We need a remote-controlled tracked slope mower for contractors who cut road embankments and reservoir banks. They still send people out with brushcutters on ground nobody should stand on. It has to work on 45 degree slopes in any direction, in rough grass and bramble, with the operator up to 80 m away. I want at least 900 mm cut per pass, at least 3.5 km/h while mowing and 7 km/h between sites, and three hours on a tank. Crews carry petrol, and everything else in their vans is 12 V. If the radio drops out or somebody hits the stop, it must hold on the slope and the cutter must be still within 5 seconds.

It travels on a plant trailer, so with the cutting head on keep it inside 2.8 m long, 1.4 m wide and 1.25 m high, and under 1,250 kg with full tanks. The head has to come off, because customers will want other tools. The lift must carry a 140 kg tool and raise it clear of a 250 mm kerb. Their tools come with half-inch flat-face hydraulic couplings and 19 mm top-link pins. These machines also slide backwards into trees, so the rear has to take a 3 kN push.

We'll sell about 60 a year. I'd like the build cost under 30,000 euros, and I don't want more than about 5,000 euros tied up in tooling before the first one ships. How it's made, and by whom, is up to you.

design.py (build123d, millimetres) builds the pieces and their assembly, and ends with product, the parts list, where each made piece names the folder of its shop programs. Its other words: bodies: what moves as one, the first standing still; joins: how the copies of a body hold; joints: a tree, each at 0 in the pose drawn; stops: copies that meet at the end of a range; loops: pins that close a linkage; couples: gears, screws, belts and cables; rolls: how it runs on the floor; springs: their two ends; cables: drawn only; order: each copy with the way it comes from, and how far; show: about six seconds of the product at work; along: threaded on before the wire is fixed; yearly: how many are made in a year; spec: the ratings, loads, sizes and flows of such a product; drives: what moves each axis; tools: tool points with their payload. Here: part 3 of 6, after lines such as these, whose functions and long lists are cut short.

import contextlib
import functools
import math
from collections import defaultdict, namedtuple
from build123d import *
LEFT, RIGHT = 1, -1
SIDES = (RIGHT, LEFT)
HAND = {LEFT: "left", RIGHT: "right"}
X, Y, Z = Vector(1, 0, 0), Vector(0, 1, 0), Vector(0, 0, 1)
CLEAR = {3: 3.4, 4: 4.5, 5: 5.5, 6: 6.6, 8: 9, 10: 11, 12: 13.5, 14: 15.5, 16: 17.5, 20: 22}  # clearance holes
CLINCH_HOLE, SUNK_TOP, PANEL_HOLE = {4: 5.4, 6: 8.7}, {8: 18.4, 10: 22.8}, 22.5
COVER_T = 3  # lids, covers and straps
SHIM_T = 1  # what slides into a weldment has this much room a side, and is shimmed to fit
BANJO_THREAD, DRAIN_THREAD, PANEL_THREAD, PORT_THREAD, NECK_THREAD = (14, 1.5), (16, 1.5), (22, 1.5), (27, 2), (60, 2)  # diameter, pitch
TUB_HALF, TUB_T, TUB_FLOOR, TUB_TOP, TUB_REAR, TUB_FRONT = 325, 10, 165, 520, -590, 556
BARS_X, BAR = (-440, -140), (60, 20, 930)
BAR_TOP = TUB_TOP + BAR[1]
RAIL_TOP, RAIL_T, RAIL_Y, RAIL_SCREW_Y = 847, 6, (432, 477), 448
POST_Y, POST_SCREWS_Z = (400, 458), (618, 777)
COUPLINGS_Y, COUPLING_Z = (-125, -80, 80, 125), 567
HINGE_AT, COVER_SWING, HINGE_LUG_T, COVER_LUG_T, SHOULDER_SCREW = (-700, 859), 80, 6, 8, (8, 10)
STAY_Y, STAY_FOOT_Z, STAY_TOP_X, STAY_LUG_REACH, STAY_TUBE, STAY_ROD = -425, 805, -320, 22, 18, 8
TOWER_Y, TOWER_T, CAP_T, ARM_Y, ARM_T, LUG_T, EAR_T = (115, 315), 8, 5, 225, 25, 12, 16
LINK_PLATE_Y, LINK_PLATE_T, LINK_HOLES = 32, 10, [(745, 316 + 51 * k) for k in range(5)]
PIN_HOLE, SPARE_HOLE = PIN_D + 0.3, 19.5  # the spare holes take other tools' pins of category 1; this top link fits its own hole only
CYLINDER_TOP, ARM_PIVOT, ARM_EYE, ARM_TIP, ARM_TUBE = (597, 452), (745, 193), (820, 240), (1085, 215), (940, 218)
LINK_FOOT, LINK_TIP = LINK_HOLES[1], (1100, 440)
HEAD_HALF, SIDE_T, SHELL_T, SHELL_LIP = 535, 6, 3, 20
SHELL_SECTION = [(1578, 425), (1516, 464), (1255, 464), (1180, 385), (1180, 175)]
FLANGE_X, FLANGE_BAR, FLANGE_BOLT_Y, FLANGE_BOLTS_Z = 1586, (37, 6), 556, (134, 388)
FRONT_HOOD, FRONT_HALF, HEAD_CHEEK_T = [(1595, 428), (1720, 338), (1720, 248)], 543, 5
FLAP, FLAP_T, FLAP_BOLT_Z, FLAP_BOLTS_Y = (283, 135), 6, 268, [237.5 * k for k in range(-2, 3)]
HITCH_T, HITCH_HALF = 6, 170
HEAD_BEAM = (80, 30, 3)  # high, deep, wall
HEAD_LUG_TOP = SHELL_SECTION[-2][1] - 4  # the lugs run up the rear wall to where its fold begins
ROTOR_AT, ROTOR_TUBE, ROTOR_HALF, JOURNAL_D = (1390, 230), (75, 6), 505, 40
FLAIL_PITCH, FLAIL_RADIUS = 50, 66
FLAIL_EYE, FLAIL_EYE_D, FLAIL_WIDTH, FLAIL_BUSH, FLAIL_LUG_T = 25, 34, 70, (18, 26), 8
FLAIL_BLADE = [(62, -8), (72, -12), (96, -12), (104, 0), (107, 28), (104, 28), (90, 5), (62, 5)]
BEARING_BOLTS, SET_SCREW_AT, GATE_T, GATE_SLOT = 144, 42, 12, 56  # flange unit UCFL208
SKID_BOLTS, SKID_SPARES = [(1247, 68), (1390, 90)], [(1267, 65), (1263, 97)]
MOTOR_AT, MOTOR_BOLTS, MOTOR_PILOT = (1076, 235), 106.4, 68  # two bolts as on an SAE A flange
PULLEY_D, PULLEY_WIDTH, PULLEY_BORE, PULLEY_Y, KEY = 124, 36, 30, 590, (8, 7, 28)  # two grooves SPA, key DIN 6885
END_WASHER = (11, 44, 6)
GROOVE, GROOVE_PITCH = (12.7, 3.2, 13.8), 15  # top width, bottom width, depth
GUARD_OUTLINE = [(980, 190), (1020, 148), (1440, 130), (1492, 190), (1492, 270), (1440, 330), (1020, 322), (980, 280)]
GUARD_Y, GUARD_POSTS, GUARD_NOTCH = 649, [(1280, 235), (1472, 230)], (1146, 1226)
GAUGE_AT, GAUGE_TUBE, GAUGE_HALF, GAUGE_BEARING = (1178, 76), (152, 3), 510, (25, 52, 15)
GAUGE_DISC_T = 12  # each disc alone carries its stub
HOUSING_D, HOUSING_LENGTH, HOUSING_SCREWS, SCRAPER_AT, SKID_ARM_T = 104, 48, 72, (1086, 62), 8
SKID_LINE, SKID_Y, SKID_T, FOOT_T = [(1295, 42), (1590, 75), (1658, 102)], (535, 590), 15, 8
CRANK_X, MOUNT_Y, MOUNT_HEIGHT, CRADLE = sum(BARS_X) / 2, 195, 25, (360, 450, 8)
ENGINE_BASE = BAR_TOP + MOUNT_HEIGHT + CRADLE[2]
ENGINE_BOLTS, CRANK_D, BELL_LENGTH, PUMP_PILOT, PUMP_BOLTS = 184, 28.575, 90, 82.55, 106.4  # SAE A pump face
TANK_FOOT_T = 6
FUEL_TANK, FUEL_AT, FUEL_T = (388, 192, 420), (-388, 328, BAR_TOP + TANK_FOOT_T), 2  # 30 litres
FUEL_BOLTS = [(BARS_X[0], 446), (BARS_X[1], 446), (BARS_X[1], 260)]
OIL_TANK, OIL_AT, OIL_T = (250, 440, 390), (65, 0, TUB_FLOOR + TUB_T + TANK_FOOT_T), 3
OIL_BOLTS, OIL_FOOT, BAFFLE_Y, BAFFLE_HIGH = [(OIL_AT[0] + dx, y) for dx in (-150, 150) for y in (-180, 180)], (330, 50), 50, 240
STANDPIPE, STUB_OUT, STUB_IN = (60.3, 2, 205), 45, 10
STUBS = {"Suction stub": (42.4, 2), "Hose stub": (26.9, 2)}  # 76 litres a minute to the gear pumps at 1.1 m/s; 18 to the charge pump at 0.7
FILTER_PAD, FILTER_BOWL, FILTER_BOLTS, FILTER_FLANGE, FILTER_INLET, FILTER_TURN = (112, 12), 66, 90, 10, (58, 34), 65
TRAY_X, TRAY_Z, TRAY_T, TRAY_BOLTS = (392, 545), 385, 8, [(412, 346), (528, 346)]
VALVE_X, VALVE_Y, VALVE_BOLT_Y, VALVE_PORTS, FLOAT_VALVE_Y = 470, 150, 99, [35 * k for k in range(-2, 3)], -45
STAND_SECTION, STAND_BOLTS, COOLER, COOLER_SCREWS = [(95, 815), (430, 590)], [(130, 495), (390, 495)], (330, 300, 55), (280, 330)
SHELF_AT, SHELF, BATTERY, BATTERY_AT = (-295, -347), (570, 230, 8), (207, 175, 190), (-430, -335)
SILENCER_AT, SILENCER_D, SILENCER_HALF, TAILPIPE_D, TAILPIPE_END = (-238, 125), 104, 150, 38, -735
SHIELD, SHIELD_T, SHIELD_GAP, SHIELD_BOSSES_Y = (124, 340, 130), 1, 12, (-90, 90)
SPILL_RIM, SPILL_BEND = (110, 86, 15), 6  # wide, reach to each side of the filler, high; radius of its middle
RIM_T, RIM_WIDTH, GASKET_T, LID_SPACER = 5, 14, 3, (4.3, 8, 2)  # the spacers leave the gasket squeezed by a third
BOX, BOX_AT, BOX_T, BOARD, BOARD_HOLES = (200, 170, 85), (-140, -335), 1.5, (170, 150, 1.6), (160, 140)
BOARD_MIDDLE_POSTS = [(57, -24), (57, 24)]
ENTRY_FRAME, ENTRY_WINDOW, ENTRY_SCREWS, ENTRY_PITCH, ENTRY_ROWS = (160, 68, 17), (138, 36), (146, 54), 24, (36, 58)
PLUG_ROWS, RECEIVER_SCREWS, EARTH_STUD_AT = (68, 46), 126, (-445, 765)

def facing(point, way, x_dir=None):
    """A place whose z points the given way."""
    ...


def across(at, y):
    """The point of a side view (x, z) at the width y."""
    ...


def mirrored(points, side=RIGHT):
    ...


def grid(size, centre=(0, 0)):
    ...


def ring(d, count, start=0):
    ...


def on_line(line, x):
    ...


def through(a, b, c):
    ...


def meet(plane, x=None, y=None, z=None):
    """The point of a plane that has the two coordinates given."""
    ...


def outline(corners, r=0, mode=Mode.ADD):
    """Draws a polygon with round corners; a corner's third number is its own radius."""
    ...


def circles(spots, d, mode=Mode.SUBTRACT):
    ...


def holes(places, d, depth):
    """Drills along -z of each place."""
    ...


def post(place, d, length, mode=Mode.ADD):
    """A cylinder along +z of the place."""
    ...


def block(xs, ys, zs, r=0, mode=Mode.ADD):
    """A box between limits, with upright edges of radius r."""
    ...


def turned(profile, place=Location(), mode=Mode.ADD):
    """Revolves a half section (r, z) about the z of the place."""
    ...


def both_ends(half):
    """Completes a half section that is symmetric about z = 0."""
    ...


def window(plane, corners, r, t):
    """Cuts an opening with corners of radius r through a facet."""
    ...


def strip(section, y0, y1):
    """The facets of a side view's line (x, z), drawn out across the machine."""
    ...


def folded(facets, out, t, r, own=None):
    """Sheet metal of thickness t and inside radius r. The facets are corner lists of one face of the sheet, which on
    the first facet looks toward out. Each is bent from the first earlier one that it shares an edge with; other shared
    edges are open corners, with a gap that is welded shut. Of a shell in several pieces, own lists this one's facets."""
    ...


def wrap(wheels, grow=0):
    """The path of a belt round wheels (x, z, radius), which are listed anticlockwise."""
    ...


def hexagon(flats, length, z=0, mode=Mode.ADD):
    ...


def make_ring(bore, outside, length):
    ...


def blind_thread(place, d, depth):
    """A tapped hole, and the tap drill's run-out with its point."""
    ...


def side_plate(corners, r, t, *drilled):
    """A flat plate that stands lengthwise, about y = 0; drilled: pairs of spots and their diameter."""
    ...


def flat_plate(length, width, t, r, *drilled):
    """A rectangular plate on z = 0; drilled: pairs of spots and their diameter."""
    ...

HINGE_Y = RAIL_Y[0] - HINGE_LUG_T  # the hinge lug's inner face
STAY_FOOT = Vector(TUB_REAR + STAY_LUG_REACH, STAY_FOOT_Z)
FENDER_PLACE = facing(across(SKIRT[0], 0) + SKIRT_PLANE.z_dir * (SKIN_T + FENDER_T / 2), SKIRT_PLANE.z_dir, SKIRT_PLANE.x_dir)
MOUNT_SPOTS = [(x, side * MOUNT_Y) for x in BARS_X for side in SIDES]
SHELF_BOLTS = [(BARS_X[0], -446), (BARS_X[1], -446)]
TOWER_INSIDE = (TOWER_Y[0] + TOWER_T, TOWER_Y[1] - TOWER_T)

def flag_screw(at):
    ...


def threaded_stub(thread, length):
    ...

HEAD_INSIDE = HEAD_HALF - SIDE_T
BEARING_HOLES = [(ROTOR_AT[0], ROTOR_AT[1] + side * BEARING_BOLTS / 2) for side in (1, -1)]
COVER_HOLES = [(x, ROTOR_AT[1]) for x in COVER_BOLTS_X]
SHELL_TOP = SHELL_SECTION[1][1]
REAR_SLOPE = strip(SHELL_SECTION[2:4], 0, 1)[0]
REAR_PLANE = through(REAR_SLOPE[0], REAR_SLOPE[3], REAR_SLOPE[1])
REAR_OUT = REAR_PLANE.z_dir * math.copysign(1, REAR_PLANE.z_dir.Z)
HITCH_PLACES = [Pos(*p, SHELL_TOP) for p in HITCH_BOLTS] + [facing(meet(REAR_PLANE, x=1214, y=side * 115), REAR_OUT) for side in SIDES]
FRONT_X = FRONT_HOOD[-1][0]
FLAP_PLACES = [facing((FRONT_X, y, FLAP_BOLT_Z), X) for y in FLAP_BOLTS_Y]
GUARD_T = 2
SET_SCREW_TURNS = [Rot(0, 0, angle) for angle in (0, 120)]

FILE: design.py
@functools.cache
def make_head_shell():
    """The roof lies on the side plates and overhangs them; the back stands between them."""
    lip, (front, rear) = HEAD_HALF + SHELL_LIP, SHELL_SECTION[1:3]
    half = [across(front, lip), across((rear[0] + SHELL_LIP, rear[1]), lip), across(rear, HEAD_INSIDE)]
    with BuildPart() as part:
        folded([half + mirrored(half[::-1]), *strip(SHELL_SECTION[:2], -lip, lip), *strip(SHELL_SECTION[2:], -HEAD_INSIDE, HEAD_INSIDE)], Z, SHELL_T, 6)
        holes(HITCH_PLACES, CLEAR[12], SHELL_T)
    return part.part


@functools.cache
def make_flange_bar():
    """About the line of its bolts; the housing and the front hood each have two."""
    y0 = HEAD_HALF - FLANGE_BOLT_Y
    with BuildPart() as part:
        with BuildSketch(Plane.YZ):
            outline([(y0, 97, 0), (y0 + FLANGE_BAR[0], 97), (y0 + FLANGE_BAR[0], 425), (y0, 425, 0)], 8)
            circles([(0, z) for z in FLANGE_BOLTS_Z], CLEAR[10])
        extrude(amount=FLANGE_BAR[1] / 2, both=True)
    return part.part


@functools.cache
def make_head_hood():
    with BuildPart() as part:
        folded(strip(FRONT_HOOD, -FRONT_HALF, FRONT_HALF), Z, SHELL_T, 6)
        holes(FLAP_PLACES, CLEAR[8], SHELL_T)
    return part.part


@functools.cache
def make_head_cheek():
    back = FLANGE_X + FLANGE_BAR[1]
    (low, high), notch = FLANGE_BOLTS_Z, back + 42
    notches = [(back, low - 20), (notch, low - 20, 8), (notch, low + 20, 8), (back, low + 20), (back, high - 26), (notch, high - 26, 8), (notch, high + 5, 3), (back, high + 20)]
    return side_plate([(back, FRONT_HOOD[0][1] + 1), (FRONT_X + 2, 339, 6), (FRONT_X + 2, 160, 20), (1655, 110, 20), (back, 97), *notches], 0, HEAD_CHEEK_T)


@functools.cache
def make_rubber_flap():
    with BuildPart() as part:
        with BuildSketch(Plane.YZ):
            with Locations((0, sum(FLAP) / 2)):
                RectangleRounded(2 * HEAD_INSIDE, FLAP[0] - FLAP[1], 4)
            circles([(y, FLAP_BOLT_Z) for y in FLAP_BOLTS_Y], CLEAR[8])
        extrude(amount=FLAP_T)
    return part.part


@functools.cache
def make_flap_strip():
    x = FRONT_X + FLAP_T + COVER_T
    with BuildPart() as part:
        folded(strip([(x, FLAP[0]), (x, FLAP[0] - 34), (x + 7, FLAP[0] - 55)], -HEAD_INSIDE + 5, HEAD_INSIDE - 5), X, COVER_T, 4)
        holes([p * Pos(0, 0, FLAP_T + COVER_T) for p in FLAP_PLACES], CLEAR[8], COVER_T)
    return part.part


HITCH_KNEE = meet(Plane(REAR_PLANE.origin + REAR_OUT * HITCH_T, z_dir=REAR_OUT), y=0, z=SHELL_TOP + HITCH_T)
HITCH_END = HITCH_KNEE + (REAR_SLOPE[1] - REAR_SLOPE[0]).normalized() * 105
HITCH_SECTION = [(1500, HITCH_KNEE.Z), (HITCH_KNEE.X, HITCH_KNEE.Z), (HITCH_END.X, HITCH_END.Z)]


@functools.cache
def make_hitch_plate():
    with BuildPart() as part:
        folded(strip(HITCH_SECTION, -HITCH_HALF, HITCH_HALF), Z, HITCH_T, 10)
        holes([p * Pos(0, 0, HITCH_T) for p in HITCH_PLACES], CLEAR[12], HITCH_T)
    return part.part


@functools.cache
def make_hitch_ear():
    return side_plate([(1310, HITCH_KNEE.Z), (1296, 486, 10), (1066, 482, 22), (1066, 398, 22), HITCH_SECTION[2], (*HITCH_SECTION[1], 10)], 0, LINK_PLATE_T,
                      ([LINK_TIP], PIN_HOLE), ([flag_screw(LINK_TIP)], 8))


@functools.cache
def make_head_lug():
    (x, z), (high, deep, _) = SHELL_SECTION[-1], HEAD_BEAM
    return side_plate([(x - deep, z + 2), (x - deep, z + high), (x, z + high), (x, HEAD_LUG_TOP), (1048, 240, 30), (1048, 170, 26)], 0, LUG_T, ([ARM_TIP], PIN_HOLE),
                      ([flag_screw(ARM_TIP)], 8))


@functools.cache
def make_head_beam():
    """It takes the lift arms' push from the shell's back to the side plates."""
    high, deep, wall = HEAD_BEAM
    with BuildPart() as part:
        with BuildSketch():
            RectangleRounded(high, deep, 2 * wall)
            RectangleRounded(high - 2 * wall, deep - 2 * wall, wall, mode=Mode.SUBTRACT)
        extrude(amount=2 * HEAD_INSIDE)
    return part.part


def make_rotor_tube():
    return make_ring(ROTOR_TUBE[0] - 2 * ROTOR_TUBE[1], ROTOR_TUBE[0], 2 * ROTOR_HALF)


STUB_PLUG, STUB_THREAD = 40, (10, 26)
BEARING_SEAT = (HEAD_HALF - ROTOR_HALF, HEAD_HALF + 51 - ROTOR_HALF)  # along a stub, from the tube's end; it starts 2 before the inner ring, for what welding draws
PULLEY_SEAT = (PULLEY_Y - ROTOR_HALF, PULLEY_Y + PULLEY_WIDTH - 1 - ROTOR_HALF)


def stub_profile(side):
    """z = 0 is the tube's end. The collar keeps grass from the bearing."""
    plug, journal, seat = ROTOR_TUBE[0] / 2 - ROTOR_TUBE[1] - 0.2, JOURNAL_D / 2 - 0.01, PULLEY_BORE / 2 - 0.01
    start = [(0, -STUB_PLUG), (plug - 2, -STUB_PLUG), (plug, 2 - STUB_PLUG), (plug, 0), (42, 0), (42, 7), (41, 8), (25, 8), (25, BEARING_SEAT[0]), (journal, BEARING_SEAT[0])]
    if side == RIGHT:
        return start + [(journal, BEARING_SEAT[1] - 1), (journal - 1, BEARING_SEAT[1]), (0, BEARING_SEAT[1])]
    return start + [(journal, PULLEY_SEAT[0] - 1), (journal - 1, PULLEY_SEAT[0]), (seat, PULLEY_SEAT[0]), (seat, PULLEY_SEAT[1] - 1), (seat - 1, PULLEY_SEAT[1]),
                    (0, PULLEY_SEAT[1])]


KEY_FLOOR = PULLEY_BORE / 2 - 4


def keyseat(z):
    with BuildSketch(Plane((KEY_FLOOR, 0, z), x_dir=Z, z_dir=X)) as sketch:
        SlotOverall(KEY[2], KEY[0])
    extrude(sketch.sketch, KEY[1], mode=Mode.SUBTRACT)


@functools.cache
def make_rotor_stub():
    with BuildPart() as part:
        turned(stub_profile(RIGHT))
    return part.part


@functools.cache
def make_drive_stub():
    with BuildPart() as part:
        turned(stub_profile(LEFT))
        keyseat(sum(PULLEY_SEAT) / 2)
        blind_thread(Pos(0, 0, PULLEY_SEAT[1]), *STUB_THREAD)
    return part.part


@functools.cache
def make_flail_lug():
    """The origin is the rotor's axis."""
    with BuildPart() as part:
        with BuildSketch():
            outline([(20, -27), (FLAIL_RADIUS + 17, -16, 14), (FLAIL_RADIUS + 17, 16, 14), (20, 27)])
            circles([(0, 0)], ROTOR_TUBE[0] + 0.1)
            circles([(FLAIL_RADIUS, 0)], 12.5)
        extrude(amount=FLAIL_LUG_T / 2, both=True)
    return part.part


@functools.cache
def make_flail():
    """A hammer; the origin is its eye, and it cuts toward +y."""
    with BuildPart() as part:
        with BuildSketch():
            Circle(FLAIL_EYE_D / 2)
            outline([(0, -12), (66, -6), (66, 4), (0, 12)])
            circles([(0, 0)], FLAIL_BUSH[0] + 0.8)
        extrude(amount=FLAIL_EYE / 2, both=True)
        with BuildSketch():
            outline(FLAIL_BLADE, 1)
        extrude(amount=FLAIL_WIDTH / 2, both=True)
    return part.part


FLAIL_BUSH_PROFILE = both_ends([(6.25, FLAIL_BUSH[1] / 2), (FLAIL_BUSH[0] / 2 - 0.5, FLAIL_BUSH[1] / 2), (FLAIL_BUSH[0] / 2, FLAIL_BUSH[1] / 2 - 0.5)])


@functools.cache
def make_flail_bush():
    with BuildPart() as part:
        turned(FLAIL_BUSH_PROFILE)
    return part.part


@functools.cache
def make_bearing_gate():
    """Inside the side plate, it bridges the slot and takes the bearing's screws. The stub's collar has 4 of room in it, and the housing can slip by 1."""
    x, z = ROTOR_AT
    return side_plate([(x - 42, 72), (x + 42, 72), (x + 42, z + 45), (x + 20, z + 94), (x - 20, z + 94), (x - 42, z + 45)], 10, GATE_T, ([ROTOR_AT], 58),
                      (BEARING_HOLES, 14), (SKID_BOLTS[1:], 12))


@functools.cache
def make_gate_filler():
    x, half = ROTOR_AT[0], GATE_SLOT / 2 - 0.5
    return side_plate([(x - half, 68), (x + half, 68), (x + half, 195), (x - half, 195)], 2, SIDE_T, (BEARING_HOLES[1:], CLEAR[14]), (SKID_BOLTS[1:], CLEAR[12]))


@functools.cache
def make_flange_housing():
    """UCFL208, with its bolts along x."""
    with BuildPart() as part:
        with BuildSketch():
            add(Plane.XZ.to_local_coords(Face(Wire(wrap([(-BEARING_BOLTS / 2, 0, 15.5), (0, -0.5, 49.5), (BEARING_BOLTS / 2, 0, 15.5), (0, 0.5, 49.5)])))))
            circles([(side * BEARING_BOLTS / 2, 0) for side in SIDES], 16)
        extrude(amount=15)
        turned([(0, 15), (49, 15), (46, 36), (0, 36)])
        turned([(0, 0), (26.6, 0), (26.6, 36), (0, 36)], mode=Mode.SUBTRACT)
    return part.part


@functools.cache
def make_flange_insert():
    with BuildPart() as part:
        add(make_ring(JOURNAL_D, 53, 49))
        for turn in SET_SCREW_TURNS:
            post(turn * facing((0, 0, SET_SCREW_AT), X), 8, JOURNAL_D, Mode.SUBTRACT)
    return part.part


@functools.cache
def make_bearing_cover():
    z, near, far = ROTOR_AT[1], -HEAD_HALF - GUARD_T, -HEAD_HALF - 60
    edge = lambda x, y, half: [Vector(x, y, z - half), Vector(x, y, z + half)]
    edges = [edge(1278, near, 12), edge(1308, near, 30), edge(1340, far, 62), edge(1460, far, 62), edge(1522, near, 36), edge(1553, near, 12)]
    facets = [a + b[::-1] for a, b in zip(edges, edges[1:])]
    with BuildPart() as part:
        folded([facets[k] for k in (2, 1, 3, 0, 4)], -Y, GUARD_T, GUARD_T)
        holes([facing(across(p, near), -Y) for p in COVER_HOLES], CLEAR[8], GUARD_T)
    return part.part


GROOVE_SECTION = [(0, GROOVE[0]), (GROOVE[2], GROOVE[1]), (GROOVE[2], -GROOVE[1]), (0, -GROOVE[0])]
PULLEY_PROFILE = both_ends([(PULLEY_BORE / 2, PULLEY_WIDTH / 2 - 1), (PULLEY_BORE / 2 + 1, PULLEY_WIDTH / 2), (PULLEY_D / 2 - 1, PULLEY_WIDTH / 2),
                            (PULLEY_D / 2, PULLEY_WIDTH / 2 - 1),
                            *((PULLEY_D / 2 - depth, (GROOVE_PITCH + width) / 2) for depth, width in GROOVE_SECTION)])
KEYWAY_TOP = PULLEY_BORE / 2 + 3.3


@functools.cache
def make_pulley():
    with BuildPart() as part:
        turned(PULLEY_PROFILE)
        block((0, KEYWAY_TOP), (-KEY[0] / 2, KEY[0] / 2), (-PULLEY_WIDTH, PULLEY_WIDTH), mode=Mode.SUBTRACT)
    return part.part


def make_end_washer():
    return make_ring(*END_WASHER)


@functools.cache
def make_v_belt():
    """Two ribs under one band."""
    path = Wire(wrap([(*MOTOR_AT, PULLEY_D / 2), (*ROTOR_AT, PULLEY_D / 2)]))
    start, way, depth = path.position_at(0), path.tangent_at(0), 10
    inward, top = way.cross(Y), GROOVE[0] / 2 - 0.01
    low = top - (GROOVE[0] - GROOVE[1]) / 2 * depth / GROOVE[2]
    half = [(below, GROOVE_PITCH / 2 + y) for below, y in ((-2.5, top), (0, top), (depth, low), (depth, -low), (0, -top), (-0.6, -top))]
    with BuildPart() as part:
        sweep(Face(Wire.make_polygon([start + inward * below + Y * y for below, y in both_ends(half)])), path)
    return part.part


MOTOR_NOSE = PULLEY_Y - HEAD_INSIDE


@functools.cache
def make_rotor_motor():
    """Gear motor with braking valve and outrigger bearing; z = 0 is its flange, with the bolts along x."""
    with BuildPart() as part:
        with BuildSketch():
            add(Plane.XZ.to_local_coords(Face(Wire(wrap([(-MOTOR_BOLTS / 2, 0, 13), (0, -0.5, 46), (MOTOR_BOLTS / 2, 0, 13), (0, 0.5, 46)])))))
            circles([(side * MOTOR_BOLTS / 2, 0) for side in SIDES], 10)
        extrude(amount=-16)
        post(Location(), MOTOR_PILOT, MOTOR_NOSE - 4)
        block((-40, 40), (-44, 44), (-135, -16), 14)
        block((40, 72), (-34, 34), (-125, -50), 4)
        for y in (-18, 18):
            post(facing((56, y, -125), -Z), 24, 18)
        post(facing((0, 0, -135), -Z), 18, 14)
        post(Pos(0, 0, -100), 35.1, 200, Mode.SUBTRACT)
    return part.part


@functools.cache
def make_motor_shaft():
    end, r = MOTOR_NOSE + PULLEY_WIDTH - 1, PULLEY_BORE / 2 - 0.01
    with BuildPart() as part:
        turned([(0, -99.9), (17.5, -99.9), (17.5, MOTOR_NOSE), (r, MOTOR_NOSE), (r, end), (0, end)])
        keyseat((MOTOR_NOSE + end) / 2)
        holes([Pos(0, 0, end)], 10, 28)
    return part.part


@functools.cache
def make_belt_guard():
    """Its rim ends 2 from the side plate, and is notched over the skid arm."""
    face = [across(p, GUARD_Y) for p in GUARD_OUTLINE]
    depth = Y * (HEAD_HALF + 2 - GUARD_Y)
    floor = through(face[1], face[2], face[2] + depth)
    with BuildPart() as part:
        folded([face] + [[a, b, b + depth, a + depth] for a, b in zip(face, face[1:] + face[:1])], Y, GUARD_T, GUARD_T)
        holes([facing(across(p, GUARD_Y), Y) for p in GUARD_POSTS], CLEAR[8], GUARD_T)
        window(floor, [meet(floor, x=x, y=HEAD_HALF + y) for x, y in zip(GUARD_NOTCH + GUARD_NOTCH[::-1], (0, 0, SKID_ARM_T + 2, SKID_ARM_T + 2))], 2, GUARD_T)
    return part.part


GUARD_POST, GUARD_POST_THREAD = GUARD_Y - GUARD_T - HEAD_HALF, (8, 18)
GUARD_POST_PROFILE = both_ends([(0, GUARD_POST / 2), (9.5, GUARD_POST / 2), (10, GUARD_POST / 2 - 0.5)])


@functools.cache
def make_guard_post():
    with BuildPart() as part:
        turned(GUARD_POST_PROFILE)
        for way in (Z, -Z):
            blind_thread(facing(way * (GUARD_POST / 2), way), *GUARD_POST_THREAD)
    return part.part


def make_gauge_tube():
    return make_ring(GAUGE_TUBE[0] - 2 * GAUGE_TUBE[1], GAUGE_TUBE[0], 2 * GAUGE_HALF)

@functools.cache
def make_gauge_disc():
    return make_ring(35.2, GAUGE_TUBE[0] - 2 * GAUGE_TUBE[1] - 0.2, GAUGE_DISC_T)


HOUSING_FLOOR = HOUSING_LENGTH - 7  # of the recess that the lid lies in
GAUGE_SHOULDER = HEAD_HALF + SKID_ARM_T + HOUSING_FLOOR - GAUGE_BEARING[2] - GAUGE_HALF
GAUGE_STUB_PROFILE = [(0, -30), (16.5, -30), (17.5, -29), (17.5, 12), (15.5, 14), (15.5, GAUGE_SHOULDER), (GAUGE_BEARING[0] / 2 + 0.005, GAUGE_SHOULDER),
                      (GAUGE_BEARING[0] / 2 + 0.005, GAUGE_SHOULDER + 16), (GAUGE_BEARING[0] / 2 - 1, GAUGE_SHOULDER + 17), (0, GAUGE_SHOULDER + 17)]
HOUSING_PROFILE = [(22, -4), (26.5, -4), (27, -3.5), (27, 0), (HOUSING_D / 2 - 1, 0), (HOUSING_D / 2, 1), (HOUSING_D / 2, HOUSING_LENGTH - 2),
                   (HOUSING_D / 2 - 2, HOUSING_LENGTH), (45, HOUSING_LENGTH), (45, HOUSING_FLOOR),
                   (GAUGE_BEARING[1] / 2 + 0.6, HOUSING_FLOOR), (GAUGE_BEARING[1] / 2 - 0.005, HOUSING_FLOOR - 0.6),
                   (GAUGE_BEARING[1] / 2 - 0.005, HOUSING_FLOOR - GAUGE_BEARING[2]), (22, HOUSING_FLOOR - GAUGE_BEARING[2])]
HOUSING_HOLES, PULLER_THREAD = ring(HOUSING_SCREWS, 2), (10, 16)


@functools.cache
def make_gauge_stub():
    with BuildPart() as part:
        turned(GAUGE_STUB_PROFILE)
        blind_thread(Pos(0, 0, GAUGE_STUB_PROFILE[-1][1]), *PULLER_THREAD)
    return part.part


@functools.cache
def make_gauge_housing():
    with BuildPart() as part:
        turned(HOUSING_PROFILE)
        holes([Pos(*p, HOUSING_FLOOR) for p in HOUSING_HOLES], CLEAR[6], HOUSING_FLOOR)
    return part.part


@functools.cache
def make_housing_lid():
    with BuildPart() as part:
        with BuildSketch():
            Circle(44.5)
            circles([(0, 0)], 40)
            circles(HOUSING_HOLES, CLEAR[6])
        extrude(amount=COVER_T)
    return part.part


@functools.cache
def make_skid_arm():
    x, z = GAUGE_AT
    foot = lambda u, up=0: (u, on_line(SKID_LINE, u) + up)
    corners = [(1068, 48, 12), (1125, 30, 30), (1190, 14, 60), (*foot(1290), 0), (*foot(1552), 0), foot(1552, 20), foot(1430, 20), (1408, 112, 14), (1372, 112, 14),
               foot(1345, 22), (1270, 86, 10), (1232, 90, 10), (1222, 140, 40),
               (1180, 168, 24), (1135, 125, 30), (1112, 84, 10), (1068, 78, 12)]
    return side_plate(corners, 3, SKID_ARM_T, ([GAUGE_AT], 54.3), ([(x, z + u) for u, _ in HOUSING_HOLES], 6), (SKID_BOLTS, CLEAR[12]),
                      ([SCRAPER_AT, SKID_SPARES[0]], CLEAR[10]))


FOOT_LENGTH, SKID_WIDTH = math.dist(*SKID_LINE[:2]) - 24, SKID_Y[1] - SKID_Y[0]
SKID_PLANE = through(across(SKID_LINE[0], 0), across(SKID_LINE[1], 0), across(SKID_LINE[1], 1))
FOOT_PLACE = SKID_PLANE.location * Pos(FOOT_LENGTH / 2 - 5, 0, -FOOT_T)
FOOT_SCREWS = [(-95, 0), (70, 0)]


@functools.cache
def make_skid_foot():
    return flat_plate(FOOT_LENGTH, SKID_WIDTH, FOOT_T, 4, (FOOT_SCREWS, 8))


@functools.cache
def make_skid():
    """In the foot's frame: z = 0 lies against it."""
    nose = Plane(FOOT_PLACE).to_local_coords(across(SKID_LINE[2], 0))
    knee = FOOT_LENGTH / 2 + 24
    with BuildPart() as part:
        folded(strip([(5 - FOOT_LENGTH / 2, 0), (knee, 0), (nose.X + 4, nose.Z)], -SKID_WIDTH / 2, SKID_WIDTH / 2), Z, SKID_T, 36)
        with Locations(*[facing((*p, -SKID_T), -Z) for p in FOOT_SCREWS]):
            CounterSinkHole(CLEAR[8] / 2, SUNK_TOP[8] / 2, counter_sink_angle=90)
    return part.part


SCRAPER_D, SCRAPER_THREAD = 20, (10, 22)


@functools.cache
def make_scraper():
    with BuildPart() as part:
        post(Pos(0, 0, -HEAD_HALF), SCRAPER_D, 2 * HEAD_HALF)
        for way in (Z, -Z):
            blind_thread(facing(way * HEAD_HALF, way), *SCRAPER_THREAD)
    return part.part


# ---------------------------------------------------------------- power unit, tanks and electrics

ENGINE_HOLES = ring(ENGINE_BOLTS, 4, 45)
PUMP_HOLES = ring(PUMP_BOLTS, 2)
BELL_TOP = -CRADLE[2]  # heights count from the engine's base
PUMP_FACE = BELL_TOP - BELL_LENGTH
PUMP_SHAFT_D, COUPLING_ENDS = 22, (-22, -88)
ENGINE_PILOT, BLOWER_TOP = (100, 14), 318  # the pilot passes through the cradle, and centres the bell housing within 0.05


@functools.cache
def make_engine():
    """Air-cooled V-twin of 810 cm3 with a vertical shaft; the origin is on its base."""
    with BuildPart() as part:
        block((-170, 120), (-145, 145), (0, 215), 70)
        for side in SIDES:
            bank = facing((0, 0, 140), (1, side, 0), Z)
            with Locations(bank * Pos(0, 0, 190)):
                Box(100, 100, 150)
            with Locations(*[bank * Pos(0, 0, 150 + 16 * k) for k in range(6)]):
                Box(132, 124, 5)
            with Locations(bank * Pos(0, 0, 275)):
                Box(84, 70, 24)
        turned([(0, 215), (172, 215), (172, 285), (150, BLOWER_TOP), (118, BLOWER_TOP), (110, 346), (0, 352)])  # blower, with its screen
        block((80, 262), (-120, 120), (225, BLOWER_TOP), 35)  # cyclonic air cleaner, which draws from the blower
        pilot, length = ENGINE_PILOT[0] / 2 - 0.025, ENGINE_PILOT[1]
        turned([(0, 0), (pilot, 0), (pilot, 1 - length), (pilot - 1, -length), (0, -length)])
        post(Pos(-60, -180, 70), 72, 150)  # starter
        post(facing((-70, 140, 70), Y), 76, 70)  # oil filter
        post(Pos(-130, 130, 200), 30, 120)  # dipstick
        holes([facing((*p, 0), -Z) for p in ENGINE_HOLES], 10, 28)
        holes([facing((-170, y, z), -X) for y, z in SILENCER_BOLTS], 8, 22)
        holes([facing((0, 0, -length), -Z)], 40.1, 150 + length)
    return part.part


SILENCER_BOLTS = [(-45, 40), (45, 40)]


@functools.cache
def make_engine_shaft():
    with BuildPart() as part:
        turned([(0, 149.9), (20, 149.9), (20, COUPLING_ENDS[0]), (CRANK_D / 2, COUPLING_ENDS[0]), (CRANK_D / 2, -52), (0, -52)])
        block((10, 17), (-3.175, 3.175), (-52, COUPLING_ENDS[0]))  # its key
    return part.part


@functools.cache
def make_shaft_coupling():
    top, bottom = COUPLING_ENDS
    with BuildPart() as part:
        turned([(CRANK_D / 2, top), (28, top), (28, top - 18), (33, top - 18), (33, bottom + 18), (28, bottom + 18), (28, bottom), (PUMP_SHAFT_D / 2, bottom),
                (PUMP_SHAFT_D / 2, -55), (CRANK_D / 2, -55)])
        block((0, 17.3), (-3.175, 3.175), (bottom, top), mode=Mode.SUBTRACT)
    return part.part


@functools.cache
def make_bell_housing():
    with BuildPart() as part:
        bore = ENGINE_PILOT[0] / 2
        turned([(bore, BELL_TOP - 1), (bore + 1, BELL_TOP), (108, BELL_TOP), (108, BELL_TOP - 14), (72, BELL_TOP - 14), (68, PUMP_FACE), (PUMP_PILOT / 2, PUMP_FACE),
                (PUMP_PILOT / 2, PUMP_FACE + 24), (bore, PUMP_FACE + 34)])
        holes([Pos(*p, BELL_TOP) for p in ENGINE_HOLES], CLEAR[10], 14)
        holes([facing((*p, PUMP_FACE), -Z) for p in PUMP_HOLES], 10, 22)
    return part.part


PUMP_PORTS = {LEFT: -74, RIGHT: -164}  # the upper pump drives the left track
GEAR_PORTS = {RIGHT: -215, LEFT: -258}  # the rotor's section delivers to the right, the work valve's to the left
PUMP_INLETS, INLET_REACH = [("Suction stub", -236), ("Hose stub", -170), ("Hose stub", -76)], 68  # gear pumps, charge pump, case drain; each looks at its stub on the tank
PILOT_BLOCK, PILOT_COILS_X = ((-104, -36), (-30, 30), (-230, -175)), (-88, -56)


@functools.cache
def make_pump_stack():
    """Two variable piston pumps for the tracks, and two gear sections; z = 0 is its flange. The pilot block at its rear
    switches the charge pump's 22 bar to the brakes and to the speed range, and takes in the track motors' leakage."""
    with BuildPart() as part:
        with BuildSketch():
            add(Plane.XZ.to_local_coords(Face(Wire(wrap([(-PUMP_BOLTS / 2, 0, 13), (0, -0.5, 48), (PUMP_BOLTS / 2, 0, 13), (0, 0.5, 48)])))))
            circles(PUMP_HOLES, CLEAR[10])
        extrude(amount=-14)
        post(Location(), PUMP_PILOT - 0.05, 6)
        for top in (-14, -104):
            block((-40, 40), (-66, 66), (top - 90, top), 18)
            post(facing((0, -66, top - 22), -Y), 32, 50)  # swash solenoids
            post(facing((0, 66, top - 22), Y), 32, 50)
        for side, z in PUMP_PORTS.items():
            for x in (-18, 18):
                post(facing((x, side * 60, z), Y * side), 26, 20)
        block((-38, 38), (-44, 44), (-280, -194), 12)
        for side, z in GEAR_PORTS.items():
            post(facing((0, side * 44, z), Y * side), 30, 14)
        for kind, z in PUMP_INLETS:
            post(facing((38, 0, z), X), STUBS[kind][0], INLET_REACH - 38)
        block(*PILOT_BLOCK, 3)
        for x in PILOT_COILS_X:
            post(Pos(x, 0, PILOT_BLOCK[2][1]), 30, 50)
        holes([Pos(0, 0, 6)], 30.1, 106)
    return part.part


@functools.cache
def make_pump_shaft():
    shoulder = COUPLING_ENDS[1] - PUMP_FACE
    with BuildPart() as part:
        turned([(0, -99.9), (15, -99.9), (15, shoulder), (PUMP_SHAFT_D / 2, shoulder), (PUMP_SHAFT_D / 2, shoulder + 30), (0, shoulder + 30)])
        block((8, 14), (-3.175, 3.175), (shoulder, shoulder + 30))  # its key
    return part.part


@functools.cache
def make_engine_cradle():
    return flat_plate(*CRADLE, 25, (ENGINE_HOLES, CLEAR[10]), ([(x - CRANK_X, y) for x, y in MOUNT_SPOTS], CLEAR[10]), ([(0, 0)], ENGINE_PILOT[0] + 1))


@functools.cache
def make_rubber_mount():
    """With a stud on top, and a tapped hole below."""
    with BuildPart() as part:
        turned([(0, MOUNT_HEIGHT + 22), (5, MOUNT_HEIGHT + 22), (5, MOUNT_HEIGHT), (25, MOUNT_HEIGHT), (23, MOUNT_HEIGHT / 2), (25, 0), (5, 0), (5, 10), (0, 10)])
    return part.part


SHIELD_SEAT = SILENCER_AT[1] + SILENCER_D / 2 + SHIELD_GAP
SHIELD_BOSSES = [Pos(SILENCER_AT[0], y, SHIELD_SEAT) for y in SHIELD_BOSSES_Y]


@functools.cache
def make_silencer():
    """In the engine's frame. The tailpipe ends 20 behind the grille."""
    axis, r = across(SILENCER_AT, 0), SILENCER_D / 2
    with BuildPart() as part:
        turned(both_ends([(0, SILENCER_HALF), (r - 12, SILENCER_HALF), (r, SILENCER_HALF - 10)]), facing(axis, Y))
        post(facing(axis, -X), TAILPIPE_D, CRANK_X + axis.X - TAILPIPE_END)
        holes([facing((TAILPIPE_END - CRANK_X, 0, axis.Z), -X)], TAILPIPE_D - 6, 150)
        block((-176, -170), (-65, 65), (22, 150))
        block((-200, -176), (-55, 55), (105, 145))
        holes([facing((-176, y, z), -X) for y, z in SILENCER_BOLTS], CLEAR[8], 6)
        for boss in SHIELD_BOSSES:
            post(boss * Pos(0, 0, -SHIELD_GAP - 4), 16, SHIELD_GAP + 4)
        holes(SHIELD_BOSSES, 6, SHIELD_GAP)
    return part.part


@functools.cache
def make_heat_shield():
    """It hangs over the silencer and down past its ends, with air on both sides, and so stands before the tank and the battery."""
    a, b, h = SHIELD[0] / 2, SHIELD[1] / 2, SHIELD[2]
    roof = [Vector(x, y, SHIELD_T) for x, y in ((-a, -b), (a, -b), (a, b), (-a, b))]
    with BuildPart() as part:
        folded([roof, *([p, q, q - Z * h, p - Z * h] for p, q in (roof[:2], roof[2:]))], Z, SHIELD_T, 2)
        holes([Pos(0, y, SHIELD_T) for y in SHIELD_BOSSES_Y], CLEAR[6], SHIELD_T)
    return part.part


def tank_half(size, t, lid):
    """A tank is two channels. The tub has the floor and the x ends; the lid has the roof and the y ends, and fits into the tub."""
    a, b, h = size[0] / 2, size[1] / 2, size[2]
    if not lid:
        return strip([(-a, h), (-a, 0), (a, 0), (a, h)], -b, b)
    a, corner = a - t, 0.7 * t + 0.3
    ends = [[Vector(-a, y, h), Vector(a, y, h), Vector(a, y, t + corner), Vector(a - corner, y, t), Vector(corner - a, y, t), Vector(-a, y, t + corner)] for y in (-b, b)]
    return [strip([(-a, h), (a, h)], -b, b)[0], *ends]


def oil_tank_half(lid):
    """The channels open along x, so that each is wider than deep: the tub has the rear wall and the sides, the lid the front, roof and floor."""
    length, width, height = OIL_TANK
    rear = Plane((-length / 2, 0, height / 2), x_dir=Y, z_dir=X)
    return [[rear.from_local_coords(p) for p in facet] for facet in tank_half((width, height, length), OIL_T, lid)]


FUEL_SIZE = (FUEL_TANK[0], FUEL_TANK[2], FUEL_TANK[1])  # it lies on its side as folded: the lid looks outward
FUEL_NECK, FUEL_PORTS = (-130, 0), {"Fuel sender": (55, 0), "Fuel pickup": (0, 0)}  # from the middle the pickup draws down to 3.5 litres on 45 degrees
OIL_NECK, FILTER_AT, OIL_PORTS = (-20, 0), (-53, 125), {"Oil sender": (45, -40), "Drain pipe": (85, -150)}
OIL_STUBS = [(kind, facing((-OIL_TANK[0] / 2, 0, ENGINE_BASE + PUMP_FACE + z - OIL_AT[2]), -X)) for kind, z in PUMP_INLETS]
OIL_PLUG = facing((-OIL_TANK[0] / 2, -120, 30), -X)
BOSS_D, BOSS_HEIGHT, NECK_HEIGHT, NECK_RELIEF = 44, 14, 34, (57, 10, 15)


def on_fuel_roof(spot):
    return facing((spot[0], -FUEL_SIZE[1] / 2, FUEL_SIZE[2] / 2 + spot[1]), -Y)


@functools.cache
def make_fuel_tank_tub():
    facets = tank_half(FUEL_SIZE, FUEL_T, False)
    with BuildPart() as part:
        folded([facets[1], facets[0], facets[2]], -Z, FUEL_T, FUEL_T)
    return part.part


@functools.cache
def make_fuel_tank_lid():
    with BuildPart() as part:
        folded(tank_half(FUEL_SIZE, FUEL_T, True), Z, FUEL_T, FUEL_T)
        holes([on_fuel_roof(FUEL_NECK)], 56.4, FUEL_T)
        holes([on_fuel_roof(p) for p in FUEL_PORTS.values()], 36.4, FUEL_T)
    return part.part


FUEL_BASE = (480, 230, TANK_FOOT_T)
FUEL_BASE_AT = (FUEL_AT[0] + 40, FUEL_AT[1] + 19)


@functools.cache
def make_fuel_tank_base():
    return flat_plate(*FUEL_BASE, 12, ([(x - FUEL_BASE_AT[0], y - FUEL_BASE_AT[1]) for x, y in FUEL_BOLTS], CLEAR[10]))


@functools.cache
def make_spill_rim():
    """Flat bar. It stands round the filler and is open outward, so that spilt petrol runs off on the side away from the silencer."""
    (width, reach, height), half = SPILL_RIM, FUEL_T / 2
    with BuildPart() as part:
        with BuildSketch():
            for grow, mode in ((half, Mode.ADD), (-half, Mode.SUBTRACT)):
                a, back, r = width / 2 + grow, -reach - grow, SPILL_BEND + grow
                outline([(-a, reach), (-a, back, r), (a, back, r), (a, reach)], 0, mode)
        extrude(amount=height)
    return part.part


@functools.cache
def make_oil_tank_tub():
    facets = oil_tank_half(False)
    with BuildPart() as part:
        folded([facets[1], facets[0], facets[2]], -X, OIL_T, OIL_T)
        for kind, place in OIL_STUBS:
            holes([place], STUBS[kind][0] + 0.4, OIL_T)
        holes([OIL_PLUG], 36.4, OIL_T)
    return part.part


@functools.cache
def make_oil_tank_lid():
    with BuildPart() as part:
        folded(oil_tank_half(True), X, OIL_T, OIL_T)
        holes([Pos(*OIL_NECK, OIL_TANK[2])], STANDPIPE[0] - 2 * STANDPIPE[1], OIL_T)
        holes([Pos(*FILTER_AT, OIL_TANK[2])], FILTER_BOWL + 2, OIL_T)
        holes([Pos(*p, OIL_TANK[2]) for p in OIL_PORTS.values()], 36.4, OIL_T)
    return part.part


@functools.cache
def make_oil_baffle():
    half = OIL_TANK[0] / 2 - OIL_T
    return side_plate([(-half, 25), (20 - half, OIL_T), (half - 20, OIL_T), (half, 25), (half, BAFFLE_HIGH), (-half, BAFFLE_HIGH)], 0, OIL_T, ([(-60, 60), (60, 60)], 40))


@functools.cache
def make_oil_tank_foot():
    return flat_plate(*OIL_FOOT, TANK_FOOT_T, 8, ([(x - OIL_AT[0], 0) for x, _ in OIL_BOLTS[::2]], CLEAR[8]))


def make_standpipe():
    d, wall, length = STANDPIPE
    return make_ring(d - 2 * wall, d, length)


def tank_stub(kind):
    d, wall = STUBS[kind]
    return make_ring(d - 2 * wall, d, STUB_IN + STUB_OUT)


def make_suction_stub():
    return tank_stub("Suction stub")


def make_hose_stub():
    return tank_stub("Hose stub")


FILTER_HOLES = ring(FILTER_BOLTS, 2, 90)


@functools.cache
def make_filter_pad():
    with BuildPart() as part:
        with BuildSketch():
            Circle(FILTER_PAD[0] / 2)
            circles([(0, 0)], FILTER_BOWL + 1)
            circles(FILTER_HOLES, 8)
        extrude(amount=FILTER_PAD[1])
    return part.part


BOSS_PROFILE = [(PORT_THREAD[0] / 2, -4), (17.5, -4), (18, -3.5), (18, 0), (BOSS_D / 2, 0), (BOSS_D / 2, BOSS_HEIGHT - 1), (BOSS_D / 2 - 1, BOSS_HEIGHT),
                (PORT_THREAD[0] / 2, BOSS_HEIGHT)]
NECK_PROFILE = [(24, -4), (27.5, -4), (28, -3.5), (28, 0), (33, 0), (33, NECK_RELIEF[1]), (NECK_RELIEF[0] / 2, NECK_RELIEF[1]), (NECK_RELIEF[0] / 2, NECK_RELIEF[2]),
                (NECK_THREAD[0] / 2, NECK_RELIEF[2]), (NECK_THREAD[0] / 2, NECK_HEIGHT - 1.5), (NECK_THREAD[0] / 2 - 1.5, NECK_HEIGHT), (24, NECK_HEIGHT)]


@functools.cache
def make_tank_boss():
    with BuildPart() as part:
        turned(BOSS_PROFILE)
    return part.part


@functools.cache
def make_filler_neck():
    with BuildPart() as part:
        turned(NECK_PROFILE)
    return part.part


@functools.cache
def make_filler_cap():
    """z = 0 seals on the neck's rim."""
    with BuildPart() as part:
        turned([(0, 0), (NECK_THREAD[0] / 2, 0), (NECK_THREAD[0] / 2, -16), (36, -16), (36, 6), (32, 10), (0, 10)])
    return part.part


def port_fitting(reach, d):
    """The hexagon and thread of what screws into a tank's boss, with a stem that reaches into the tank."""
    hexagon(32, 12)
    turned([(0, 0), *threaded_stub(PORT_THREAD, 14)])
    post(Pos(0, 0, -reach), d, reach)


@functools.cache
def make_return_filter():
    """Its bowl hangs in the tank, and the element lifts out under the lid; the inlet looks along x."""
    reach, height = FILTER_INLET
    with BuildPart() as part:
        with BuildSketch():
            add(Plane.XZ.to_local_coords(Face(Wire(wrap([(-0.5, 0, 42), (*FILTER_HOLES[1], 11), (0.5, 0, 42), (*FILTER_HOLES[0], 11)])))))
            circles(FILTER_HOLES, CLEAR[8])
        extrude(amount=FILTER_FLANGE)
        turned([(0, -250), (18, -250), (18, -190), (FILTER_BOWL / 2, -180), (FILTER_BOWL / 2, 66), (30, 70), (0, 70)])
        hexagon(27, 10, 70)
        post(facing((0, 0, height), X), 36, reach)
        holes([Pos(0, 0, 50)], 30, 300)
        holes([facing((reach, 0, height), X)], 20, reach)
    return part.part


@functools.cache
def make_drain_plug():
    with BuildPart() as part:
        port_fitting(20, 14)
    return part.part


@functools.cache
def make_drain_pipe():
    with BuildPart() as part:
        port_fitting(150, 16)
        post(Pos(0, 0, 12), 22, 26)
        post(facing((0, 0, 28), X), 18, 24)
        holes([Pos(0, 0, 34)], 10, 190)
        holes([facing((24, 0, 28), X)], 8, 24)
    return part.part


def sender(reach):
    with BuildPart() as part:
        port_fitting(reach, 16)
        post(Pos(0, 0, 12), 20, 16)
    return part.part


@functools.cache
def make_oil_sender():
    return sender(300)


@functools.cache
def make_fuel_sender():
    return sender(FUEL_TANK[2] + BOSS_HEIGHT - 12)


@functools.cache
def make_fuel_pickup():
    with BuildPart() as part:
        port_fitting(FUEL_TANK[2] + BOSS_HEIGHT - 8, 8)
        post(Pos(0, 0, 12), 14, 16)
        Hole(2.5)
    return part.part


VALVE_BOLTS = [(VALVE_X, side * VALVE_Y + way * VALVE_BOLT_Y) for side in SIDES for way in SIDES]


@functools.cache
def make_valve_tray():
    half = TUB_HALF - TUB_T - SHIM_T
    panel = lambda a, b: [Vector(TRAY_X[0], *a), Vector(TRAY_X[1], *a), Vector(TRAY_X[1], *b), Vector(TRAY_X[0], *b)]
    with BuildPart() as part:
        folded([panel((-half, TRAY_Z), (half, TRAY_Z)), *(panel((side * half, TRAY_Z), (side * half, TRAY_Z - 60)) for side in SIDES)], Z, TRAY_T, 12)
        holes([facing(across(p, side * half), Y * side) for p in TRAY_BOLTS for side in SIDES], 8, TRAY_T)
        holes([Pos(*p, TRAY_Z) for p in VALVE_BOLTS], 8, TRAY_T)
    return part.part


def valve_block(side, stations, ports):
    """Its upper ports lie under the quick couplings of its side."""
    with BuildPart() as part:
        block((-40, 40), (-110, 110), (0, 12), 6)
        block((-40, 40), (-88, 88), (12, 60), 3)
        for y in stations:
            block((-25, 25), (y - 23, y + 23), (60, 108), 3)
            post(facing((-70, y, 84), X), 38, 140)
        for y in ports:
            post(facing((-40, y, 36), -X), 26, 12)
        if side == LEFT:  # the float valve opens both sides of the lift cylinders to the tank, past their check valves
            post(facing((40, FLOAT_VALVE_Y, 36), X), 36, 36)
        for y in COUPLINGS_Y[2:]:
            post(Pos(-10, side * (y - VALVE_Y), 60), 24, 14)
        holes([Pos(0, way * VALVE_BOLT_Y, 12) for way in SIDES], CLEAR[8], 12)
    return part.part


@functools.cache
def make_work_valve():
    return valve_block(LEFT, (14, 62), VALVE_PORTS)


@functools.cache
def make_rotor_valve():
    return valve_block(RIGHT, (-14,), VALVE_PORTS[:2])


STAND_T, COOLER_PORT = 4, 110
STAND_PLACE = through(across(STAND_SECTION[0], 0), across(STAND_SECTION[1], 0), across(STAND_SECTION[1], 1)).location * Pos(math.dist(*STAND_SECTION) / 2, 0, 0)


@functools.cache
def make_cooler_stand():
    half = TUB_HALF - TUB_T
    leg = lambda y: [across(p, y) for p in (*STAND_SECTION, (STAND_SECTION[1][0] - 10, 478), (STAND_SECTION[0][0] + 10, 478))]
    with BuildPart() as part:
        folded([strip(STAND_SECTION, -half, half)[0], leg(-half), leg(half)], Z, STAND_T, 5)
        holes([facing(across(p, side * half), Y * side) for p in STAND_BOLTS for side in SIDES], CLINCH_HOLE[6], STAND_T)
        holes([STAND_PLACE], 270, STAND_T)
        holes([STAND_PLACE * Pos(*p) for p in grid(COOLER_SCREWS)], CLINCH_HOLE[6], STAND_T)
        for side in SIDES:
            holes([STAND_PLACE * Pos(-side * COOLER_PORT, side * 243)], 80, STAND_T)
            window(Plane.XZ.offset(-side * half), [across(p, 0) for p in ((140, 540), (380, 540), (380, 575), (140, 730))], 15, STAND_T)
    return part.part


@functools.cache
def make_oil_cooler():
    """The core stands on z = 0, and the fan hangs under it."""
    a, b, h = COOLER[0] / 2, COOLER[1] / 2, COOLER[2]
    with BuildPart() as part:
        block((-a, a), (-b, b), (0, h - 15), 4)
        block((-a, a), (-b - 28, b + 28), (0, 3), 4)
        with Locations((0, 0, h - 15)), GridLocations(1, 16, 1, 17):
            Box(2 * a - 70, 8, 12, mode=Mode.SUBTRACT)
        turned([(0, 0), (132, 0), (132, -45), (124, -45), (124, -12), (50, -12), (50, -72), (0, -72)])
        with Locations((0, 0, -28)), PolarLocations(86, 7):
            Box(78, 42, 3, rotation=(28, 0, 0))
        for side in SIDES:
            post(facing((-side * COOLER_PORT, side * b, 22), Y * side), 30, 22)
        holes([Pos(*p, 3) for p in grid(COOLER_SCREWS)], CLEAR[6], 3)
    return part.part


TIE_ROD_X, TIE_ROD_LENGTH = BATTERY[0] / 2 + 4.5, 215
TIE_RODS = [(BATTERY_AT[0] + side * TIE_ROD_X, BATTERY_AT[1]) for side in SIDES]
BOX_SCREWS = [(side * 45, 0) for side in SIDES]
LID_SCREWS = grid((BOX[0] + RIM_WIDTH, BOX[1] - 40)) + [(0, side * (BOX[1] + RIM_WIDTH) / 2) for side in SIDES]
LID_AT = BOX[2] + RIM_T + LID_SPACER[2]
SHELF_TOP = BAR_TOP + SHELF[2]


@functools.cache
def make_battery_shelf():
    local = lambda spots: [(x - SHELF_AT[0], y - SHELF_AT[1]) for x, y in spots]
    return flat_plate(SHELF[0], SHELF[1], SHELF[2], 10, (local([(BOX_AT[0] + x, BOX_AT[1]) for x, _ in BOX_SCREWS]), 6), (local(TIE_RODS), 8), (local(SHELF_BOLTS), CLEAR[10]))


BATTERY_POSTS = [(-70, 55), (70, 55)]


@functools.cache
def make_battery():
    a, b, h = BATTERY[0] / 2, BATTERY[1] / 2, BATTERY[2]
    with BuildPart() as part:
        block((-a, a), (-b, b), (0, h))
        chamfer(part.edges().group_by(Axis.Z)[-1], 5)
        for spot in BATTERY_POSTS:
            post(Pos(*spot, h), 18, 16)
    return part.part


@functools.cache
def make_terminal_fuse():
    """It clamps on the plus post, and covers it."""
    with BuildPart() as part:
        block((-16, 16), (-22, 16), (0, 26), 5)
        holes([facing((0, 0, 0), -Z)], 18, 16)
    return part.part


@functools.cache
def make_battery_strap():
    """A cross: two tie rods draw it down, and two claws keep the battery from sliding out."""
    a, b, h, w = TIE_ROD_X + 14, BATTERY[1] / 2 + COVER_T + 0.3, BATTERY[2] + COVER_T, 20
    quarter = [(a, w), (w, w), (w, b)]
    half = quarter + [(-x, y) for x, y in quarter[::-1]]
    cross = [Vector(x, y, h) for x, y in half + [(-x, -y) for x, y in half]]
    claws = [[Vector(-w, y, h), Vector(w, y, h), Vector(w, y, h - 35), Vector(-w, y, h - 35)] for y in (-b, b)]
    with BuildPart() as part:
        folded([cross, *claws], Z, COVER_T, 3)
        holes([Pos(side * TIE_ROD_X, 0, h) for side in SIDES], CLEAR[8], COVER_T)
    return part.part


ENTRY_PLACE = facing((BOX[0] / 2, 0, sum(ENTRY_ROWS) / 2), X, Y)
GROMMETS = [(ENTRY_PITCH * (k - 2.5), z - sum(ENTRY_ROWS) / 2) for z in ENTRY_ROWS for k in range(6)]
STANDOFF, BOARD_POSTS = 10, grid(BOARD_HOLES) + BOARD_MIDDLE_POSTS


@functools.cache
def make_control_box():
    a, b, h = BOX[0] / 2, BOX[1] / 2, BOX[2]
    floor = [Vector(-a, -b), Vector(a, -b), Vector(a, b), Vector(-a, b)]
    walls = [[p, q, q + Z * h, p + Z * h] for p, q in zip(floor, floor[1:] + floor[:1])]
    with BuildPart() as part:
        folded([floor, *walls], -Z, BOX_T, BOX_T)
        holes([Pos(*p, BOX_T) for p in BOARD_POSTS], 4.2, BOX_T)
        holes([Pos(*p, BOX_T) for p in BOX_SCREWS], CLEAR[6], BOX_T)
        holes([ENTRY_PLACE * Pos(*p) for p in grid(ENTRY_SCREWS)], CLINCH_HOLE[4], BOX_T)
        with BuildSketch(Plane(ENTRY_PLACE)):
            RectangleRounded(*ENTRY_WINDOW, 3)
        extrude(amount=-BOX_T, mode=Mode.SUBTRACT)
    return part.part


LID_SIZE = (BOX[0] + 2 * RIM_WIDTH, BOX[1] + 2 * RIM_WIDTH)
RECEIVER_HOLES = [(0, side * RECEIVER_SCREWS / 2) for side in SIDES]


def box_frame(t, hole):
    with BuildPart() as part:
        with BuildSketch():
            RectangleRounded(*LID_SIZE, 5)
            RectangleRounded(BOX[0] - 10, BOX[1] - 10, 5, mode=Mode.SUBTRACT)
            circles(LID_SCREWS, hole)
        extrude(amount=t)
    return part.part


@functools.cache
def make_box_rim():
    return box_frame(RIM_T, 4)


@functools.cache
def make_box_gasket():
    return box_frame(GASKET_T, LID_SPACER[1] + 0.2)


@functools.cache
def make_standoff():
    with BuildPart() as part:
        post(Location(), 4.2, STANDOFF)
        holes([Pos(0, 0, STANDOFF)], 3, 7)
    return part.part


@functools.cache
def make_box_lid():
    return flat_plate(*LID_SIZE, COVER_T, 5, (LID_SCREWS, CLEAR[4]), (RECEIVER_HOLES, 4))


@functools.cache
def make_control_board():
    pegs = [(PLUG_ROWS[1] + side * 8, GROMMETS[-1][0] - 3.2) for side in SIDES]  # of the supply's plug
    return flat_plate(*BOARD, 0, (BOARD_POSTS, 3.2), (pegs, 3))


@functools.cache
def make_radio_receiver():
    with BuildPart() as part:
        block((-45, 45), (-55, 55), (0, 42), 8)
        block((-20, 20), (-71, 71), (0, 4), 6)
        for side in SIDES:
            post(facing((45, side * 25, 22), X), 16, 14)
        holes([Pos(*p, 4) for p in RECEIVER_HOLES], CLEAR[4], 4)
    return part.part


@functools.cache
def make_cable_entry():
    """It is split, with a slit grommet for each lead, so that the loom goes in with its plugs on."""
    return flat_plate(*ENTRY_FRAME, 4, (GROMMETS, 8.5), (grid(ENTRY_SCREWS), CLEAR[4]))


@functools.cache
def make_earth_lug():
    with BuildPart() as part:
        post(Location(), 17, 2.5)
        block((0, 16), (-6, 6), (0, 2.5))
        post(facing((14, 0, 6), X), 12, 16)
        holes([Pos(0, 0, 2.5)], 8.4, 2.5)
    return part.part


@functools.cache
def make_stop_button():
    with BuildPart() as part:
        turned([(0, 32), (14, 31), (20, 26), (20, 20), (11, 18), (11, 10), (15, 8), (15, 0), *threaded_stub(PANEL_THREAD, 48)])
    return part.part


@functools.cache
def make_isolator():
    with BuildPart() as part:
        turned([(0, 20), (12, 20), (12, 8), (19, 6), (19, 0), *threaded_stub(PANEL_THREAD, 50)])
        block((-32, 32), (-5, 5), (20, 38), 4)
    return part.part


# ---------------------------------------------------------------- where each copy stands, and the order of assembly

places, bodies, joins, order = defaultdict(list), defaultdict(list), [], []
joints, couples, loops, stops, springs, drives = [], [], [], [], [], []
benches, carriers = [order], ["frame"]


def numbers(vector):
    return [round(v, 6) for v in vector]


def stand(piece, place, body=None):
    """Stands a copy in its place, and gives its name."""
    places[piece].append(place)
    name = f"{piece}-{len(places[piece])}"
    bodies[body or carriers[-1]].append(name)
    return name


def step(names, way, travel, **words):
    move = words or {"from": numbers(way), "travel": travel}
    benches[-1].append({"put": names, **move} if benches[-1] else {"put": names})


def put(piece, place=Location(), way=Z, travel=400, body=None, **words):
    name = stand(piece, place, body)
    step([name], way, travel, **words)
    return name


def axis_of(place):
    return Plane(place).z_dir


def fasten(piece, spots, travel=70, *farther):
    """Screws, nuts and washers come in along their own z, and from farther moves where they lie deep; those that come the same way, in one step."""
    ways = defaultdict(list)
    for place in spots:
        ways[tuple(numbers(axis_of(place)))].append(stand(piece, place))
    for way, names in ways.items():
        step(names, way, travel, **({"path": [numbers(move) for move in (Vector(way) * travel, *farther)]} if farther else {}))
    return [name for names in ways.values() for name in names]


def join(kind, name, *others):
    joins.extend([name, other, kind] for other in others)
    return name


def weld(name, *others):
    """MAG fillet welds."""
    return join("weld", name, *others)


@contextlib.contextmanager
def group(name, way=Z, travel=600, **words):
    """What is put in here is built aside, and comes in as one."""
    benches.append([])
    yield
    steps = benches.pop()
    benches[-1].append({"group": name, "steps": steps})
    first = all("group" in s for s in benches[-1])
    benches[-1].append({"put": ["@" + name], **({} if first else words or {"from": numbers(way), "travel": travel})})


@contextlib.contextmanager
def moving(body):
    carriers.append(body)
    yield
    carriers.pop()


def joint(name, kind, on, at, axis, **words):
    """Each joint has the name of the body that it moves."""
    joints.append({"name": name, "type": kind, "on": on, "moves": name, "at": numbers(at), "axis": numbers(axis), **words})


def at_y(y):
    return Pos(0, y, 0)


def outward(spots, y, side):
    """Places on a face at the width y of that side, looking outward."""
    return [facing(across(p, side * y), Y * side, X) for p in spots]


def inward(spots, y, side):
    return [facing(across(p, side * y), -Y * side, X) for p in spots]


def lifted(spots, height):
    return [p * Pos(0, 0, height) for p in spots]


def flipped(spots, depth):
    """The places for the nuts, on the far face."""
    return [p * Pos(0, 0, -depth) * Rot(180, 0, 0) for p in spots]


def clinch_nuts(d, spots, sheet):
    for nut in fasten(f"Clinch nut M{d}", spots, 6):
        join("press", nut, sheet)


def bearing(name, place, way, shaft, housing, shaft_body, housing_body):
    inner, outer = stand(f"{name} inner ring", place, shaft_body), stand(f"{name} outer ring", place, housing_body)
    step([inner, outer], way, 90)
    join("press", outer, housing)
    if shaft:
        join("press", inner, shaft)
    return inner


def washered(washer, t, piece, spots, *moves):
    """Screws or nuts, each on a washer of thickness t."""
    fasten(washer, spots, *moves)
    return fasten(piece, lifted(spots, t), *moves)


def shims(spots, y):
    """They go in from below, beside the bolts at the spots."""
    step([stand("Shim", Pos(across(at, y))) for at in spots], -Z, 70)


EARTH_PLACE = facing((TUB_REAR, *EARTH_STUD_AT), X, Y)


def weld_chassis():
    tub = put("Tub")
    front = weld(put("Front wall", Pos(TUB_FRONT, 0, 0), X), tub)
    weld(put("Rear wall", Pos(TUB_REAR, 0, 0), -X), tub)
    for side in SIDES:
        weld(put("Nose ear", at_y(side * (TOWER_INSIDE[1] - SHIM_T - EAR_T / 2)), X), front)
        fender = weld(put("Fender", FENDER_PLACE * Rot(0 if side == LEFT else 180, 0, 0), Y * side), tub)
        rear = weld(put("Rear post", Pos(TUB_REAR, side * sum(POST_Y) / 2, 0)), fender)
        middle = weld(put("Switch post" if side == LEFT else "Side post", at_y(side * (RAIL_Y[0] + 1 + RAIL_T / 2))), fender)
        if side == RIGHT:
            weld(put("Earth stud", EARTH_PLACE, X, 40), rear)
            weld(put("Stay lug", Pos(across(tuple(STAY_FOOT), STAY_Y + HINGE_LUG_T / 2)), X, 40), rear)
        top = weld(put(f"Rail {HAND[side]}"), rear, middle, front)
        weld(put("Hinge lug", at_y(side * (HINGE_Y + HINGE_LUG_T / 2)), -X, 150), top, rear)
    for x in BARS_X:
        weld(put("Cross bar", Pos(x, 0, TUB_TOP), path=[[0, 0, 20], [0, -1000, 0]]), tub)
